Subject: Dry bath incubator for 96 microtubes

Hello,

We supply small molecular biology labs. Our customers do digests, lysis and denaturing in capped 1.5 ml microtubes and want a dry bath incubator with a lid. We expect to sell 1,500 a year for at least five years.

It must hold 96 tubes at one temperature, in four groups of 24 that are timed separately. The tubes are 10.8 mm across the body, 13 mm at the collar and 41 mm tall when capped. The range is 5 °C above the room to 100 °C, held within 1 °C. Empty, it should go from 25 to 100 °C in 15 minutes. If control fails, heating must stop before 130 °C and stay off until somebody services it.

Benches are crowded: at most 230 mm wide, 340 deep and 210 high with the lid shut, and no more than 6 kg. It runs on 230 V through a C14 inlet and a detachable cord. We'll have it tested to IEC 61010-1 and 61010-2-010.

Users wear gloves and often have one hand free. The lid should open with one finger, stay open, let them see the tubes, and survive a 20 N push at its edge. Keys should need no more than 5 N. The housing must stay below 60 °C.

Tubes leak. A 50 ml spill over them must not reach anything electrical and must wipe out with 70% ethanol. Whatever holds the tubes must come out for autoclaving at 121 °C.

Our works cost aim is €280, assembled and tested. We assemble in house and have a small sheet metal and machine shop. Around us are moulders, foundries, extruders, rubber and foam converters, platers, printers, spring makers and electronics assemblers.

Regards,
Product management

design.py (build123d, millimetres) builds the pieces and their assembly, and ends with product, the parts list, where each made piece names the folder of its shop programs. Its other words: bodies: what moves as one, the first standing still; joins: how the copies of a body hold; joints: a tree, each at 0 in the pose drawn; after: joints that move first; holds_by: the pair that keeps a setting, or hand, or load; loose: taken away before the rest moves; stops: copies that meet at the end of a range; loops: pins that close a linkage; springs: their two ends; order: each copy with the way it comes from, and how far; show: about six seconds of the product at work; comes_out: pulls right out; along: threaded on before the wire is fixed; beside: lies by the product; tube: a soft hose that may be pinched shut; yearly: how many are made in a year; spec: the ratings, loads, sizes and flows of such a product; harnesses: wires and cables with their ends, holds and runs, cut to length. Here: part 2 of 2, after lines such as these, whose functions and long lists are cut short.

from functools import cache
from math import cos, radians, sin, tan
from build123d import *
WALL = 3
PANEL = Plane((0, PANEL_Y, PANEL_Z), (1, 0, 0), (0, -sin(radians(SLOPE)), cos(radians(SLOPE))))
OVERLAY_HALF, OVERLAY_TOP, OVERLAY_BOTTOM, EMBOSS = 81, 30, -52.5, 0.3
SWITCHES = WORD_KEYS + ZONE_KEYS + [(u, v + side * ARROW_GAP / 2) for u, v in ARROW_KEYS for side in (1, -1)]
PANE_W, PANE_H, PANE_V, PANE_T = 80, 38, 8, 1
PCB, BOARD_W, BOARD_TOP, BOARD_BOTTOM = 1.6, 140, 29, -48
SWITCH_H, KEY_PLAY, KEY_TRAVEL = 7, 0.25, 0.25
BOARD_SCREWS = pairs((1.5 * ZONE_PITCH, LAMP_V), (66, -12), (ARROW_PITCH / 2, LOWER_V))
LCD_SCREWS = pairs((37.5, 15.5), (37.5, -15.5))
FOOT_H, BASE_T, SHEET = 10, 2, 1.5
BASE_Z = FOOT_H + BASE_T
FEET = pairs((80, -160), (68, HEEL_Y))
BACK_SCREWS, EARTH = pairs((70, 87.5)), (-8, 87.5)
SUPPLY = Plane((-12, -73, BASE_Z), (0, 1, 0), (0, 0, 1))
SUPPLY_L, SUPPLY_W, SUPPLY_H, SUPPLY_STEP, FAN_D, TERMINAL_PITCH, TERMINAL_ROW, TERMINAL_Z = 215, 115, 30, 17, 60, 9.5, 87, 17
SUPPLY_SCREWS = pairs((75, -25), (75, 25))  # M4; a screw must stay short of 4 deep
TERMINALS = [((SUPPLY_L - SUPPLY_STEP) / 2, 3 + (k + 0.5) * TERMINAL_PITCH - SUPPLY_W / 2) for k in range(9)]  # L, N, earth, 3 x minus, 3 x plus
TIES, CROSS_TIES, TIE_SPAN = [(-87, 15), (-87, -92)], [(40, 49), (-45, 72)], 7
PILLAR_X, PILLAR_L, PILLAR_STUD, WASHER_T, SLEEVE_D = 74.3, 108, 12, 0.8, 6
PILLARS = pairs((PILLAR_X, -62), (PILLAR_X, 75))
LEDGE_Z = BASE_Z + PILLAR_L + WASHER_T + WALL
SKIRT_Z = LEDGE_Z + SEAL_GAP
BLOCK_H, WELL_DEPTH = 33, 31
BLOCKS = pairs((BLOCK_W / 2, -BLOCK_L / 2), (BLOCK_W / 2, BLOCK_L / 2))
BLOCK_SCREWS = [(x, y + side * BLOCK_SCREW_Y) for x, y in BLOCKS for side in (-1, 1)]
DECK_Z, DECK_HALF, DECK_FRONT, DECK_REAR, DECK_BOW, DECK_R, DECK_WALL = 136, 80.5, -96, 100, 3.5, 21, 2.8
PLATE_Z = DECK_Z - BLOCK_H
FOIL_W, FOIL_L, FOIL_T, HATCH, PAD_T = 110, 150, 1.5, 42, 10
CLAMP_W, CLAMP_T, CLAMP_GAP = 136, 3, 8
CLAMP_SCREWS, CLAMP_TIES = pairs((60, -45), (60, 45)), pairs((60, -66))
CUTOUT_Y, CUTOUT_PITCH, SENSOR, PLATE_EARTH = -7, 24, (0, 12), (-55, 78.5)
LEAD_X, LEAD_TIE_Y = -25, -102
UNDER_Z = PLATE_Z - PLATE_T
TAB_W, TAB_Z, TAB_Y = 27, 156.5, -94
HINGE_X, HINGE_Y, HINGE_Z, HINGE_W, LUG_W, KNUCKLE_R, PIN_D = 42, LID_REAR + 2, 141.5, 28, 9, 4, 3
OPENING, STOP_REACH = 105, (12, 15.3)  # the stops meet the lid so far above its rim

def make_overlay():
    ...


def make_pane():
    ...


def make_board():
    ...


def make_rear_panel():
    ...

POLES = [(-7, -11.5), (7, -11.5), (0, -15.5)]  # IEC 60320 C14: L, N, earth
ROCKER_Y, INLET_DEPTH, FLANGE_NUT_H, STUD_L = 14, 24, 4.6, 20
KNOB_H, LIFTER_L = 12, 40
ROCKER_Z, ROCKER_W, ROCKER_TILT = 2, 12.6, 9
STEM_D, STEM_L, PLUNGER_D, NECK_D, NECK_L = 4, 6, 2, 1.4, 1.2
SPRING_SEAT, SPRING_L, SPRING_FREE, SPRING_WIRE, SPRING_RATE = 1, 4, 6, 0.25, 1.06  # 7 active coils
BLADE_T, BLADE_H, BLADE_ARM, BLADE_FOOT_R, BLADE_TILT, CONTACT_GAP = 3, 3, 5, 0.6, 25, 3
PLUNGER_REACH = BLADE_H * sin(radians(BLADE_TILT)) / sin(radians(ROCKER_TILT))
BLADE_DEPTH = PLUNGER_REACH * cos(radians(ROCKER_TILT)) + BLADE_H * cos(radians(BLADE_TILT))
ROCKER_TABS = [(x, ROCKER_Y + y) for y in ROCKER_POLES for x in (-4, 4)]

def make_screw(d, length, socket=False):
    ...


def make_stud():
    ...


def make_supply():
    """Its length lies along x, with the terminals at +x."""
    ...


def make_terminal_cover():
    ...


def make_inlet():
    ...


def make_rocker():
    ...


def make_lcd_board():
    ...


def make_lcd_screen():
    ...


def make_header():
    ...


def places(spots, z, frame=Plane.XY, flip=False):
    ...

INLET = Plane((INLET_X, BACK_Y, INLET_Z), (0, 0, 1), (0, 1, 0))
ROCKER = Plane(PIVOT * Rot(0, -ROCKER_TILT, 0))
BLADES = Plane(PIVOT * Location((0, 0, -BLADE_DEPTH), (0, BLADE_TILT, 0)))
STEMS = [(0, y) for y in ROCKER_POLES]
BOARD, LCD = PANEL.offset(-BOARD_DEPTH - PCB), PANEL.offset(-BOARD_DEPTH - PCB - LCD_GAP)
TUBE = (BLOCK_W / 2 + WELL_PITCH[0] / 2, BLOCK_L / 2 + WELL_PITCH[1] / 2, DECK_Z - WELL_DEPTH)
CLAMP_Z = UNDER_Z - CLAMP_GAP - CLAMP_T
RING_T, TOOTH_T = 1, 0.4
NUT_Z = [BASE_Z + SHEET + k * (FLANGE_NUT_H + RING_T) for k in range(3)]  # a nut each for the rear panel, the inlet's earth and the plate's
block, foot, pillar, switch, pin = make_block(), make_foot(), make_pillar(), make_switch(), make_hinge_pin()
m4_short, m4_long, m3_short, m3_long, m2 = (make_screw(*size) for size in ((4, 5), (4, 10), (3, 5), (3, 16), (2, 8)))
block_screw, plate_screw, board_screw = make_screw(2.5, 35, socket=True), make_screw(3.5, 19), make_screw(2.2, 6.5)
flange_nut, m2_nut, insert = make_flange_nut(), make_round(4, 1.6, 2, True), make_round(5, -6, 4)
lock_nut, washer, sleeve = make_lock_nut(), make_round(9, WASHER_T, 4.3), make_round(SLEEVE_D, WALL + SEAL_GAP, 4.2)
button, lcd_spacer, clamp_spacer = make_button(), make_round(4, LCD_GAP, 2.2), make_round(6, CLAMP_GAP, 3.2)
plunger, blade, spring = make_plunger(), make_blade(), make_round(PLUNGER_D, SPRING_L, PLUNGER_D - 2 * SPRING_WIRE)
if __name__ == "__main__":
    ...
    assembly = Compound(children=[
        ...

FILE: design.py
        Location((*PLATE_EARTH, UNDER_Z - TOOTH_T - RING_T), (180, 0, 0)) * make_screw(3, 6),  # Earth screw-1
        *[at * insert for at in places(PILLARS, SKIRT_Z, flip=True)],  # Insert
        *[at * sleeve for at in places(PILLARS, LEDGE_Z - WALL)],  # Pillar sleeve
        *[at * washer for at in places(PILLARS, BASE_Z + PILLAR_L)],  # Pillar washer
        *[at * pillar for at in places(PILLARS, BASE_Z)],  # Pillar
        *[at * m4_long for at in places(PILLARS, FOOT_H, flip=True)],  # Pillar screw
        PANEL.location * make_overlay(),  # Overlay-1
        PANEL.offset(-PANE_T).location * make_pane(),  # Window pane-1
        BOARD.location * make_board(),  # Control board-1
        *[at * board_screw for at in places(BOARD_SCREWS, 0, BOARD, flip=True)],  # Board screw
        *[at * switch for at in places(SWITCHES, PCB, BOARD)],  # Key switch
        *[at * button for at in places(SWITCHES, PCB, BOARD)],  # Key button
        LCD.location * make_lcd_board(),  # Display-1
        LCD.location * make_lcd_screen(),  # Display screen-1
        LCD.location * make_header(),  # Display header-1
        *[at * lcd_spacer for at in places(LCD_SCREWS, 0, LCD)],  # Display spacer
        *[at * m2 for at in places(LCD_SCREWS, PCB, BOARD)],  # Display screw
        *[at * m2_nut for at in places(LCD_SCREWS, -PCB, LCD, flip=True)],  # Display nut
        make_rear_panel(),  # Rear panel-1
        *[at * m4_long for at in places(BACK_SCREWS, FOOT_H, flip=True)],  # Panel screw
        *[at * lock_nut for at in places(BACK_SCREWS, BASE_Z + SHEET)],  # Panel nut
        INLET.location * make_inlet(),  # Mains inlet-1
        ROCKER.location * make_rocker(),  # Mains rocker-1
        *[at * spring for at in places(STEMS, SPRING_SEAT - SPRING_L, ROCKER)],  # Rocker spring
        *[at * plunger for at in places(STEMS, -PLUNGER_REACH, ROCKER)],  # Rocker plunger
        *[at * blade for at in places(STEMS, 0, BLADES)],  # Contact blade
        Pos(*EARTH, BASE_Z) * make_stud(),  # Earth stud-1
        *[Pos(*EARTH, z) * flange_nut for z in NUT_Z],  # Earth nut
        SUPPLY.location * make_supply(),  # Power supply-1
        SUPPLY.location * make_terminal_cover(),  # Terminal cover-1
        *[at * m4_short for at in places(SUPPLY_SCREWS, -BASE_T, SUPPLY, flip=True)],  # Supply screw
        *[at * foot for at in places(FEET, 0)],  # Foot
        *[at * m4_long for at in places(FEET, FOOT_H - 2.8, flip=True)],  # Foot screw
        *[at * lock_nut for at in places(FEET, BASE_Z)],  # Foot nut
    ])


def copies(name, count):
    return [f"{name}-{k + 1}" for k in range(count)]


def made(folder, material, finish, **more):
    return {"folder": folder, "material": material, "finish": finish, **more}


def unit(name, material, finish, grams, **more):
    return {"bought": name, "material": material, "finish": finish, "grams": grams, **more}


def thread(male, d, pitch, start, end, spot=(0, 0)):
    return {"male": male, "d": d, "pitch": pitch, "from": [*spot, start], "to": [*spot, end]}


def put(what, way=None, travel=30, **more):
    return {"put": [what] if isinstance(what, str) else what, **({"from": way, "travel": travel} if way else {}), **more}


def tab(x, y):
    return {"on": "Mains inlet-1", "by": "spade 4.8, fully insulated", "at": INLET.from_local_coords((x, y, -INLET_DEPTH - 4)), "out": FRONT}


def terminal(k):
    return {"on": "Power supply-1", "by": "fork", "at": SUPPLY.from_local_coords((*TERMINALS[k], TERMINAL_Z)), "out": BACK, "row": UP}


def plug(ref):
    return {"board": "Control board-1", "ref": ref}


def act(name, joint, move, grip, at, by, curve, hold="Base-1"):
    return {"act": name, "joint": joint, "from": move[0], "to": move[1], "grip": grip, "at": at, "hold": hold, "by": by, "curve": curve, "source": "worked"}


LIFT, UNSCREW = BLOCK_H + 1, 4000
UP, DOWN, FRONT, BACK, LEFT, RIGHT, OUT, IN = [0, 0, 1], [0, 0, -1], [0, -1, 0], [0, 1, 0], [-1, 0, 0], [1, 0, 0], PANEL.z_dir, -PANEL.z_dir
INLET_UNIT = f"IEC appliance inlet with switch and fuse, C14, 10 A, snap-in, 1.5 mm, fuse 5 x 20 T3.15 A; rocker on coils of {SPRING_RATE} N/mm, free length {SPRING_FREE}"
SUPPLY_UNIT = "enclosed power supply 24 V 350 W, 14.6 A, 215 x 115 x 30"
KEY_UNIT = "tactile switch 6 x 6 x 7, surface mount, 1 N"
LCD_UNIT = "character LCD module 1602, 16 x 2, 80 x 36, 5 V"
KEYS = ["start", "stop", "option", "mode", "A", "D", "B", "C", *[f"{name} {way}" for name in ("program", "temperature", "time") for way in ("up", "down")]]
BUTTONS = copies("Key button", len(KEYS))
TOGGLES = list(zip(("live", "neutral"), STEMS, copies("Rocker spring", 2), copies("Rocker plunger", 2), copies("Contact blade", 2)))
TAB, CAP = [0, TAB_Y + 2, TAB_Z], [*TUBE[:2], TUBE[2] + 39]

product = {
    "name": "Dry bath incubator",
    "yearly": 1500,
    "pieces": {
        "Housing": made("housing", "ABS V0", "#d9d8d3 plastic"),
        "Deck": made("deck", "PBT-GF30 V0", "#85888b plastic"),
        "Lid": made("lid", "PC", "clear blue #0878c8 plastic"),
        "Label": made("label", "PET", "#f2d91a plastic", flexible=True),
        "Overlay": made("overlay", "PC", "#f4f3ee plastic", flexible=True),
        "Window pane": made("window_pane", "PC", "clear"),
        "Block": made("block", "aluminium 6061-T6", "aluminium"),
        "Heating plate": made("heating_plate", "aluminium 6061-T6", "aluminium"),
        "Gasket": made("gasket", "silicone", "red rubber"),
        "Insulating pad": made("insulating_pad", "foam", "grey silicone foam"),
        "Deck seal": made("deck_seal", "foam", "black EPDM foam"),
        "Clamp plate": made("clamp_plate", "aluminium 5052-H32", "aluminium"),
        "Base": made("base", "steel DC01", "#3f4048 paint"),
        "Front weight": made("front_weight", "mild steel S235", "#3f4048 paint"),
        "Rear panel": made("rear_panel", "steel DC01", "#3f4048 paint"),
        "Control board": made("control_board", "FR4", "green"),
        "Foil heater": unit("etched foil silicone heater mat 110 x 150, 24 V 220 W", "silicone", "orange rubber", 32),
        "Thermal cutout": unit("bimetal disc thermal cut-out 120 C, opens when hot, manual reset, 10 A", "phenolic", "black plastic", 6),
        "Sensor": unit("NTC temperature sensor 10 k, M3 stud, PTFE leads", "brass", "nickel", 2, threads=[thread(True, 3, 0.5, 0, 4.5)]),
        "Power supply": unit(SUPPLY_UNIT, "aluminium", "aluminium", 760, threads=[thread(False, 4, 0.7, 0, 4, spot) for spot in SUPPLY_SCREWS]),
        "Terminal cover": unit(SUPPLY_UNIT, "pc", "clear", 2.6),
        "Mains inlet": unit(INLET_UNIT, "pa6", "black plastic", 26),
        "Mains rocker": unit(INLET_UNIT, "pc", "black plastic", 1.5),
        "Rocker spring": unit(INLET_UNIT, "spring steel", "steel", 0.02),
        "Rocker plunger": unit(INLET_UNIT, "pa66", "natural white nylon", 0.02),
        "Contact blade": unit(INLET_UNIT, "brass", "silver", 0.45),
        "Key switch": unit(KEY_UNIT, "pa6", "black plastic", 0.25),
        "Key button": unit(KEY_UNIT, "pom", "grey plastic", 0.06),
        "Display": unit(LCD_UNIT, "glass-filled epoxy board", "black", 18),
        "Display screen": unit(LCD_UNIT, "glass and acrylic light guide", "#3a4a9a, lit", 15),
        "Display header": unit("pin header 1x16, 2.54 mm pitch, surface mount, low profile", "brass", "black plastic", 1),
        "Display spacer": unit("round spacer M2 x 3, bore 2.2, outside 4, nylon", "pa6", "natural white nylon", 0.03),
        "Clamp spacer": unit("ceramic round spacer M3 x 8, bore 3.2, outside 6", "steatite", "white ceramic", 0.45),
        "Clamp screw": {"bought": "ISO7045 M3x16", "material": "stainless steel 304", "finish": "stainless steel"},
        "Pillar sleeve": unit("steel round spacer M4 x 5, bore 4.2, outside 6", "steel", "zinc steel", 0.57),
        "Pillar": unit("male-female hexagon standoff M4 x 108 + 12, 7 across flats, steel", "steel", "zinc steel", 36,
                       threads=[thread(False, 4, 0.7, 0, 10), thread(True, 4, 0.7, PILLAR_L, PILLAR_L + PILLAR_STUD)]),
        "Foot": unit("rubber foot 20 x 10 with steel washer, screw hole M4, 9 kg", "rubber", "black rubber", 3.4),
        "Tube": unit("microcentrifuge tube 1.5 ml, filled", "PP medical", "clear", 2.5, prop=True),
        "Earth stud": unit("weld stud M4 x 20, ISO 13918 PT, steel 4.8, copper plated", "mild steel S235", "copper plated steel", 1.7, threads=[thread(True, 4, 0.7, 2, STUD_L)]),
        "Earth nut": unit("serrated flange nut M4, flange 10, zinc plated", "steel", "zinc steel", 1.5, threads=[thread(False, 4, 0.7, 0, FLANGE_NUT_H)]),
        "Earth washer": unit("toothed lock washer DIN 6797 A, M3", "steel", "zinc steel", 0.06),
        "Hinge pin": unit("coiled spring pin ISO 8751, 3 x 28, light duty, stainless", "stainless spring steel 301", "stainless steel", 0.7),
        "Block screw": {"bought": "ISO4762 M2.5x35", "material": "stainless steel 304", "finish": "blackened stainless steel"},
        "Block lifter": unit("fluted plastic knob 16 with stainless stud M4 x 40", "pa6", "black plastic", 7, threads=[thread(True, 4, 0.7, KNOB_H, KNOB_H + LIFTER_L)]),
        "Hex key": unit("hexagon key ISO 2936, 2 mm", "steel", "blackened steel", 1.8),
        **{name: {"bought": size} for name, size in {
            "Plate screw": "TAPPING 3.5x19", "Board screw": "TAPPING 2.2x6.5", "Earth screw": "ISO7045 M3x6", "Cutout screw": "ISO7045 M3x5",
            "Pillar screw": "ISO7045 M4x10", "Pillar washer": "ISO7089 M4", "Supply screw": "ISO7045 M4x5",
            "Panel screw": "ISO7045 M4x10", "Panel nut": "ISO10511 M4", "Foot screw": "ISO7045 M4x10", "Foot nut": "ISO10511 M4",
            "Display screw": "ISO7045 M2x8", "Display nut": "ISO4032 M2", "Insert": "INSERT M4x6"}.items()},
    },
    "bodies": {"frame": ["Base-1"], "lid": ["Lid-1", "Label-1"], "rocker": ["Mains rocker-1"], "tube": ["Tube-1"], "terminal cover": ["Terminal cover-1"],
               **{f"{pole} {part}": [copy] for pole, _, _, plunger, blade in TOGGLES for part, copy in (("plunger", plunger), ("blade", blade))},
               "block": ["Block-1"], "front screw": ["Block screw-1"], "back screw": ["Block screw-2"],  # all four blocks come out like this one
               **{f"{key} key": [button] for key, button in zip(KEYS, BUTTONS)}},
    "joins": [
        ["Label-1", "Lid-1", "glue"], ["Overlay-1", "Housing-1", "glue"], ["Window pane-1", "Overlay-1", "glue"], ["Deck seal-1", "Housing-1", "glue"],
        ["Foil heater-1", "Heating plate-1", "glue"],  # rolled onto a film of RTV silicone for 260 C
        ["Mains inlet-1", "Rear panel-1", "snap"], ["Earth stud-1", "Base-1", "weld"], ["Front weight-1", "Base-1", "weld"],
        ["Display header-1", "Control board-1", "solder"], ["Display header-1", "Display-1", "solder"],
        *[[copy, "Deck-1", "press"] for copy in copies("Hinge pin", 2)],
        *[[copy, "Deck-1", "press"] for copy in copies("Insert", 4)],  # knurled, and melted in with a hot tip
        *[[copy, "Control board-1", "solder"] for copy in copies("Key switch", len(KEYS))],
    ],
    "joints": [
        # The lid swings freely; its weight holds it shut, and past 72 degrees on the stops
        {"name": "lid", "type": "hinge", "on": "frame", "moves": "lid", "at": [0, HINGE_Y, HINGE_Z], "axis": [-1, 0, 0], "range": [0, OPENING], "holds_by": "hand"},
        {"name": "power", "type": "hinge", "on": "frame", "moves": "rocker", "at": ROCKER.origin, "axis": [1, 0, 0], "range": [0, 2 * ROCKER_TILT],
         "holds_by": ["Rocker plunger-1", "Contact blade-1"]},
        *[{"name": f"{pole} plunger", "type": "slide", "on": "rocker", "moves": f"{pole} plunger", "at": ROCKER.from_local_coords((*spot, -STEM_L)), "axis": ROCKER.z_dir,
           "range": [0, PLUNGER_REACH + BLADE_H - BLADE_DEPTH]} for pole, spot, *_ in TOGGLES],
        *[{"name": f"{pole} blade", "type": "hinge", "on": "frame", "moves": f"{pole} blade", "at": BLADES.from_local_coords(spot), "axis": LEFT, "range": [0, 2 * BLADE_TILT]}
          for pole, spot, *_ in TOGGLES],
        {"name": "terminal cover", "type": "hinge", "on": "frame", "moves": "terminal cover", "at": SUPPLY.from_local_coords((SUPPLY_L / 2 - SUPPLY_STEP + 0.3, 0, SUPPLY_H - 0.5)),
         "axis": [1, 0, 0], "range": [0, 95]},
        {"name": "tube", "type": "slide", "on": "frame", "moves": "tube", "at": TUBE, "axis": UP, "range": [0, LIFT], "loose": True, "after": {"lid": OPENING}},
        *[{"name": name, "type": "screw", "on": "frame", "moves": name, "at": [*spot, PLATE_Z], "axis": UP, "pitch": 0.45, "range": [0, UNSCREW], "comes_out": True, "after": {"lid": OPENING}}
          for name, spot in zip(("front screw", "back screw"), BLOCK_SCREWS)],
        {"name": "block", "type": "slide", "on": "frame", "moves": "block", "at": [*BLOCKS[0], PLATE_Z], "axis": UP, "range": [0, LIFT], "comes_out": True, "holds_by": "hand",
         "after": {"lid": OPENING, "front screw": UNSCREW, "back screw": UNSCREW}},
        *[{"name": key, "type": "slide", "on": "frame", "moves": f"{key} key", "at": PANEL.from_local_coords(spot), "axis": IN, "range": [0, KEY_TRAVEL]} for key, spot in zip(KEYS, SWITCHES)],
    ],
    "beside": ["Block lifter-1", "Hex key-1"],
    "stops": [{"joint": "lid", "at": angle, "between": ["Lid-1", "Deck-1"]} for angle in (0, OPENING)]
    + [{"joint": "power", "at": angle, "between": ["Contact blade-1", "Mains inlet-1"]} for angle in (0, 2 * ROCKER_TILT)],
    "loops": [{"between": [f"{pole} plunger", f"{pole} blade"], "at": ROCKER.from_local_coords((*spot, -PLUNGER_REACH)), "type": "ball"} for pole, spot, *_ in TOGGLES],
    "springs": [{"copy": spring, "from": ["rocker", ROCKER.from_local_coords((*spot, SPRING_SEAT))], "to": [f"{pole} plunger", ROCKER.from_local_coords((*spot, SPRING_SEAT - SPRING_L))]}
                for pole, spot, spring, *_ in TOGGLES],
    "harnesses": [
        {"name": "Mains", "after": "Mains inlet-1",  # the inlet's live tab is fed through its fuse
         "ends": {"live": tab(*POLES[0]), "neutral": tab(*POLES[1]), **{name: tab(*spot) for name, spot in zip(("live in", "live out", "neutral in", "neutral out"), ROCKER_TABS)},
                  "L": terminal(0), "N": terminal(1)},
         "holds": {"tie": {"tie": "Base-1", "at": [*CROSS_TIES[0], BASE_Z + 3], "along": RIGHT}},
         "runs": [["live", 32, [28, 51, 16], "tie"], ["neutral", 48, [20, 50, 26], "tie"], ["L", 34, [30, 44, 20], "tie"], ["N", 38, [24, 44, 20], "tie"],
                  ["tie", 33, [50, 51, 17], "live in"], ["tie", 42, [52, 46, 22], "live out"], ["tie", 36, [56, 51, 17], "neutral in"], ["tie", 47, [59, 46, 22], "neutral out"]],
         "wires": [["L fused", "live.1", "live in.1", "0.75 mm2 brown", 2], ["N", "neutral.1", "neutral in.1", "0.75 mm2 blue", 2],
                   ["L switched", "live out.1", "L.1", "0.75 mm2 brown", 2], ["N switched", "neutral out.1", "N.1", "0.75 mm2 blue", 2]]},
        {"name": "Earth", "after": "Mains inlet-1",
         "ends": {"inlet": tab(*POLES[2]), "case": terminal(2), "stud": {"on": "Earth stud-1", "by": "ring M4", "at": [*EARTH, NUT_Z[1] - RING_T], "out": FRONT, "row": UP}},
         "runs": [["inlet", 70, "stud"], ["stud", 60, "case"]],
         "wires": [["PE", "inlet.1", "stud.1", "0.75 mm2 green-yellow"], ["PE", "stud.1", "case.1", "0.75 mm2 green-yellow"]]},
        {"name": "Plate earth", "after": "Earth nut-2",  # long enough to be screwed on while the top lies beside the base
         "ends": {"stud": {"on": "Earth stud-1", "by": "ring M4", "at": [*EARTH, NUT_Z[2] - RING_T], "out": LEFT, "row": UP},
                  "plate": {"on": "Earth screw-1", "by": "ring M3", "at": [*PLATE_EARTH, UNDER_Z - TOOTH_T], "out": RIGHT, "row": DOWN}},
         "holds": {"tie": {"tie": "Base-1", "at": [*CROSS_TIES[1], BASE_Z + 1.5], "along": LEFT}},
         "runs": [["stud", 38, "tie", 160, [-60, 68, 35], [-20, 72, 70], "plate"]],
         "wires": [["PE", "stud.1", "plate.1", "0.75 mm2 silicone green-yellow"]]},
        {"name": "24 V", "after": "Supply screw-4",
         "ends": {"minus": terminal(5), "plus": terminal(6), "board": plug("J1")},
         "holds": {name: {"tie": "Base-1", "at": [*spot, BASE_Z + 2.5], "along": FRONT} for name, spot in zip(("rear tie", "front tie"), TIES)},
         "runs": [["minus", 120, [-45, 60, 24], "rear tie"], ["plus", 100, [-50, 50, 22], "rear tie"], ["rear tie", 110, "front tie", 175, [-82, -135, 30], [-55, -118, 52], "board"]],
         "wires": [["+24V", "plus.1", "board.1", "AWG16 silicone red", 9.3], ["GND", "minus.1", "board.3", "AWG16 silicone black", 9.3]]},
        {"name": "Heater", "after": "Plate screw-4",
         "ends": {"board": plug("J2"), "foil": {"on": "Foil heater-1", "by": "lead", "at": [LEAD_X, -FOIL_L / 2 - 8, UNDER_Z - FOIL_T - 2], "out": FRONT, "row": RIGHT, "pitch": 6}},
         "holds": {"tie": {"tie": "Clamp plate-1", "at": [LEAD_X, LEAD_TIE_Y, CLAMP_Z + CLAMP_T + 3.1], "along": BACK}},
         "runs": [["board", 70, "tie", 20, "foil"]],
         "wires": [["GUARDED", "board.1", "foil.2", "AWG16 silicone red", 9.2], ["HEATER", "foil.1", "board.2", "AWG16 silicone white", 9.2]]},
        {"name": "Cutout", "after": "Plate screw-4",  # it carries only the coil current of the heater's relay
         "ends": {"board": plug("J5"), "cutout": {"on": "Thermal cutout-1", "by": "spade 6.3", "at": [0, CUTOUT_Y, UNDER_Z - 16], "out": DOWN, "row": RIGHT, "pitch": 12}},
         "holds": {"tie": {"tie": "Clamp plate-1", "at": [*CLAMP_TIES[0], CLAMP_Z - 2], "along": BACK}},
         "runs": [["board", 80, "tie", 110, "cutout"]],
         "wires": [["AUX", "board.1", "cutout.1", "AWG22 silicone red", 0.02], ["COIL", "cutout.2", "board.3", "AWG22 silicone red", 0.02]]},
        {"name": "Sensor", "after": "Plate screw-4",
         "ends": {"board": plug("J3"), "probe": {"on": "Sensor-1", "by": "lead", "at": [*SENSOR, UNDER_Z - 6], "out": DOWN, "row": RIGHT, "pitch": 1.5}},
         "holds": {"tie": {"tie": "Clamp plate-1", "at": [*CLAMP_TIES[1], CLAMP_Z - 1.1], "along": BACK}},
         "runs": [{"via": ["board", 130, "tie", 125, "probe"], "cover": "twisted"}],
         "wires": [["NTC", "probe.1", "board.1", "AWG26 PTFE white"], ["GND", "probe.2", "board.2", "AWG26 PTFE white"]]},
    ],
    "order": [
        put("Base-1"), put("Front weight-1", DOWN), put("Earth stud-1", UP), put(copies("Foot", 4), DOWN), put(copies("Foot screw", 4), DOWN), put(copies("Foot nut", 4), UP),
        put("Rear panel-1", UP), put(copies("Panel screw", 2), DOWN), put(copies("Panel nut", 2), UP),
        put("Earth nut-1", UP), put(["Power supply-1", "Terminal cover-1"], UP), put(copies("Supply screw", 4), DOWN),
        put(["Mains inlet-1", "Mains rocker-1", *[copy for toggle in TOGGLES for copy in toggle[2:]]], [0, 1, 0], 40), put("Earth nut-2", UP), put("Earth nut-3", UP),
        {"group": "controls", "steps": [
            put("Control board-1"), put(copies("Key switch", len(KEYS)) + BUTTONS, OUT), put("Display header-1", IN), put(copies("Display screw", 4), OUT),
            put(copies("Display spacer", 4), IN), put(["Display-1", "Display screen-1"], IN), put(copies("Display nut", 4), IN)]},
        {"group": "heater", "steps": [
            put("Heating plate-1"), put("Sensor-1", DOWN), put("Thermal cutout-1", DOWN), put(copies("Cutout screw", 2), DOWN), put("Foil heater-1", DOWN),
            put("Insulating pad-1", DOWN), put(copies("Clamp spacer", 4), DOWN), put("Clamp plate-1", DOWN), put(copies("Clamp screw", 4), DOWN), put("Gasket-1", UP),
            put("Earth washer-1", DOWN), put("Earth screw-1", DOWN)]},
        {"group": "deck", "steps": [put("Deck-1"), put(copies("Insert", 4), DOWN)]},
        {"group": "top", "steps": [
            put("Housing-1"), put("@controls", path=[IN * 25, [0, 0, -110]]), put(copies("Board screw", 6), IN, 15), put("Window pane-1", OUT), put("Overlay-1", OUT),
            put("Deck seal-1", UP), put("@deck", UP, 50), *[put(copies(name, 4), DOWN, 130) for name in ("Pillar sleeve", "Pillar washer", "Pillar")],
            put("@heater", DOWN, 110), put(copies("Plate screw", 4), DOWN)]},
        put("@top", UP, 100), put(copies("Pillar screw", 4), DOWN), *[put(block, UP, 45) for block in copies("Block", 4)], put(copies("Block screw", 8), UP, 45), put("Tube-1", UP, 45),
        put("Lid-1", turn={"at": [0, HINGE_Y, HINGE_Z], "axis": [-1, 0, 0], "angle": 30}, way=UP), put("Hinge pin-1", LEFT, 70), put("Hinge pin-2", RIGHT, 70), put("Label-1", UP),
        put("Block lifter-1", UP), put("Hex key-1", UP),
    ],
    "show": [{"move": {"power": 18}, "seconds": 0.4}, {"light": True, "seconds": 0.5}, {"move": {"lid": OPENING}, "seconds": 1.3}, {"move": {"tube": LIFT}, "seconds": 0.8},
             {"move": {"tube": 0}, "seconds": 0.8}, {"move": {"lid": 0}, "seconds": 1.3}, {"move": {"start": KEY_TRAVEL}, "seconds": 0.3}, {"move": {"start": 0}, "seconds": 0.3}],
    "spec": {
        "size": [206, 336, 187], "grams": 5600, "volts": 230, "watts": 250, "hot": {"Foil heater-1": 140},  # the foil while it heats up; the plate reaches 102
        "range_c": [25, 100],  # it doesn't cool: from 5 over a room at 20
        "mates": [["Block-2", "tube 1.5 hole"]], "meets": ["water", "ethanol"],
        "wetted": ["Tube-1", "Block-1", "Block screw-1", "Heating plate-1", "Gasket-1", "Deck-1", "Lid-1"],  # the tube by the sample, the rest by spills, condensate and wiping
        "acts": [
            act("switch on", "power", (0, 18), "Mains rocker-1", INLET.from_local_coords((7, ROCKER_Y, 5.5)),
                [part for _, _, spring, *pair in TOGGLES for part in (spring, pair)], [[0, 4.8], [3, 2.9], [6, 1.6], [9, 0.6], [12, -0.4], [15, -1.2], [18, -1.9]]),
            act("raise lid", "lid", (0, OPENING), "Lid-1", TAB, ["its weight"], [[0, 0.8], [72, 0], [OPENING, -0.4]]),
            act("tube into hole", "tube", (LIFT, 0), "Tube-1", CAP, [["Tube-1", "Block-4"]], [[LIFT, -0.02], [0, -0.02]]),
            act("lower lid", "lid", (OPENING, 0), "Lid-1", TAB, ["its weight"], [[OPENING, 0.4], [72, 0], [0, -0.8]]),
            act("key press", "start", (0, KEY_TRAVEL), BUTTONS[0], PANEL.from_local_coords((*SWITCHES[0], EMBOSS)), ["bought switch dome", "embossed film"], [[0, 0.8], [0.18, 2.6], [0.2, 2.2], [KEY_TRAVEL, 2.9]]),
            act("tube from hole", "tube", (0, LIFT), "Tube-1", CAP, [["Tube-1", "Block-4"]], [[0, 0.1], [2, 0.03], [LIFT, 0.03]]),
            act("undo block screw", "front screw", (0, UNSCREW), "Block screw-1", [*BLOCK_SCREWS[0], DECK_Z - 1], ["thread preload, with a hex key"], [[0, 300], [30, 10], [UNSCREW, 5]]),
            act("lift block", "block", (0, LIFT), "Block-1", [*BLOCKS[0], DECK_Z], ["its weight, on the block lifter"], [[0, 3.2], [LIFT, 3.2]]),
        ]},
}
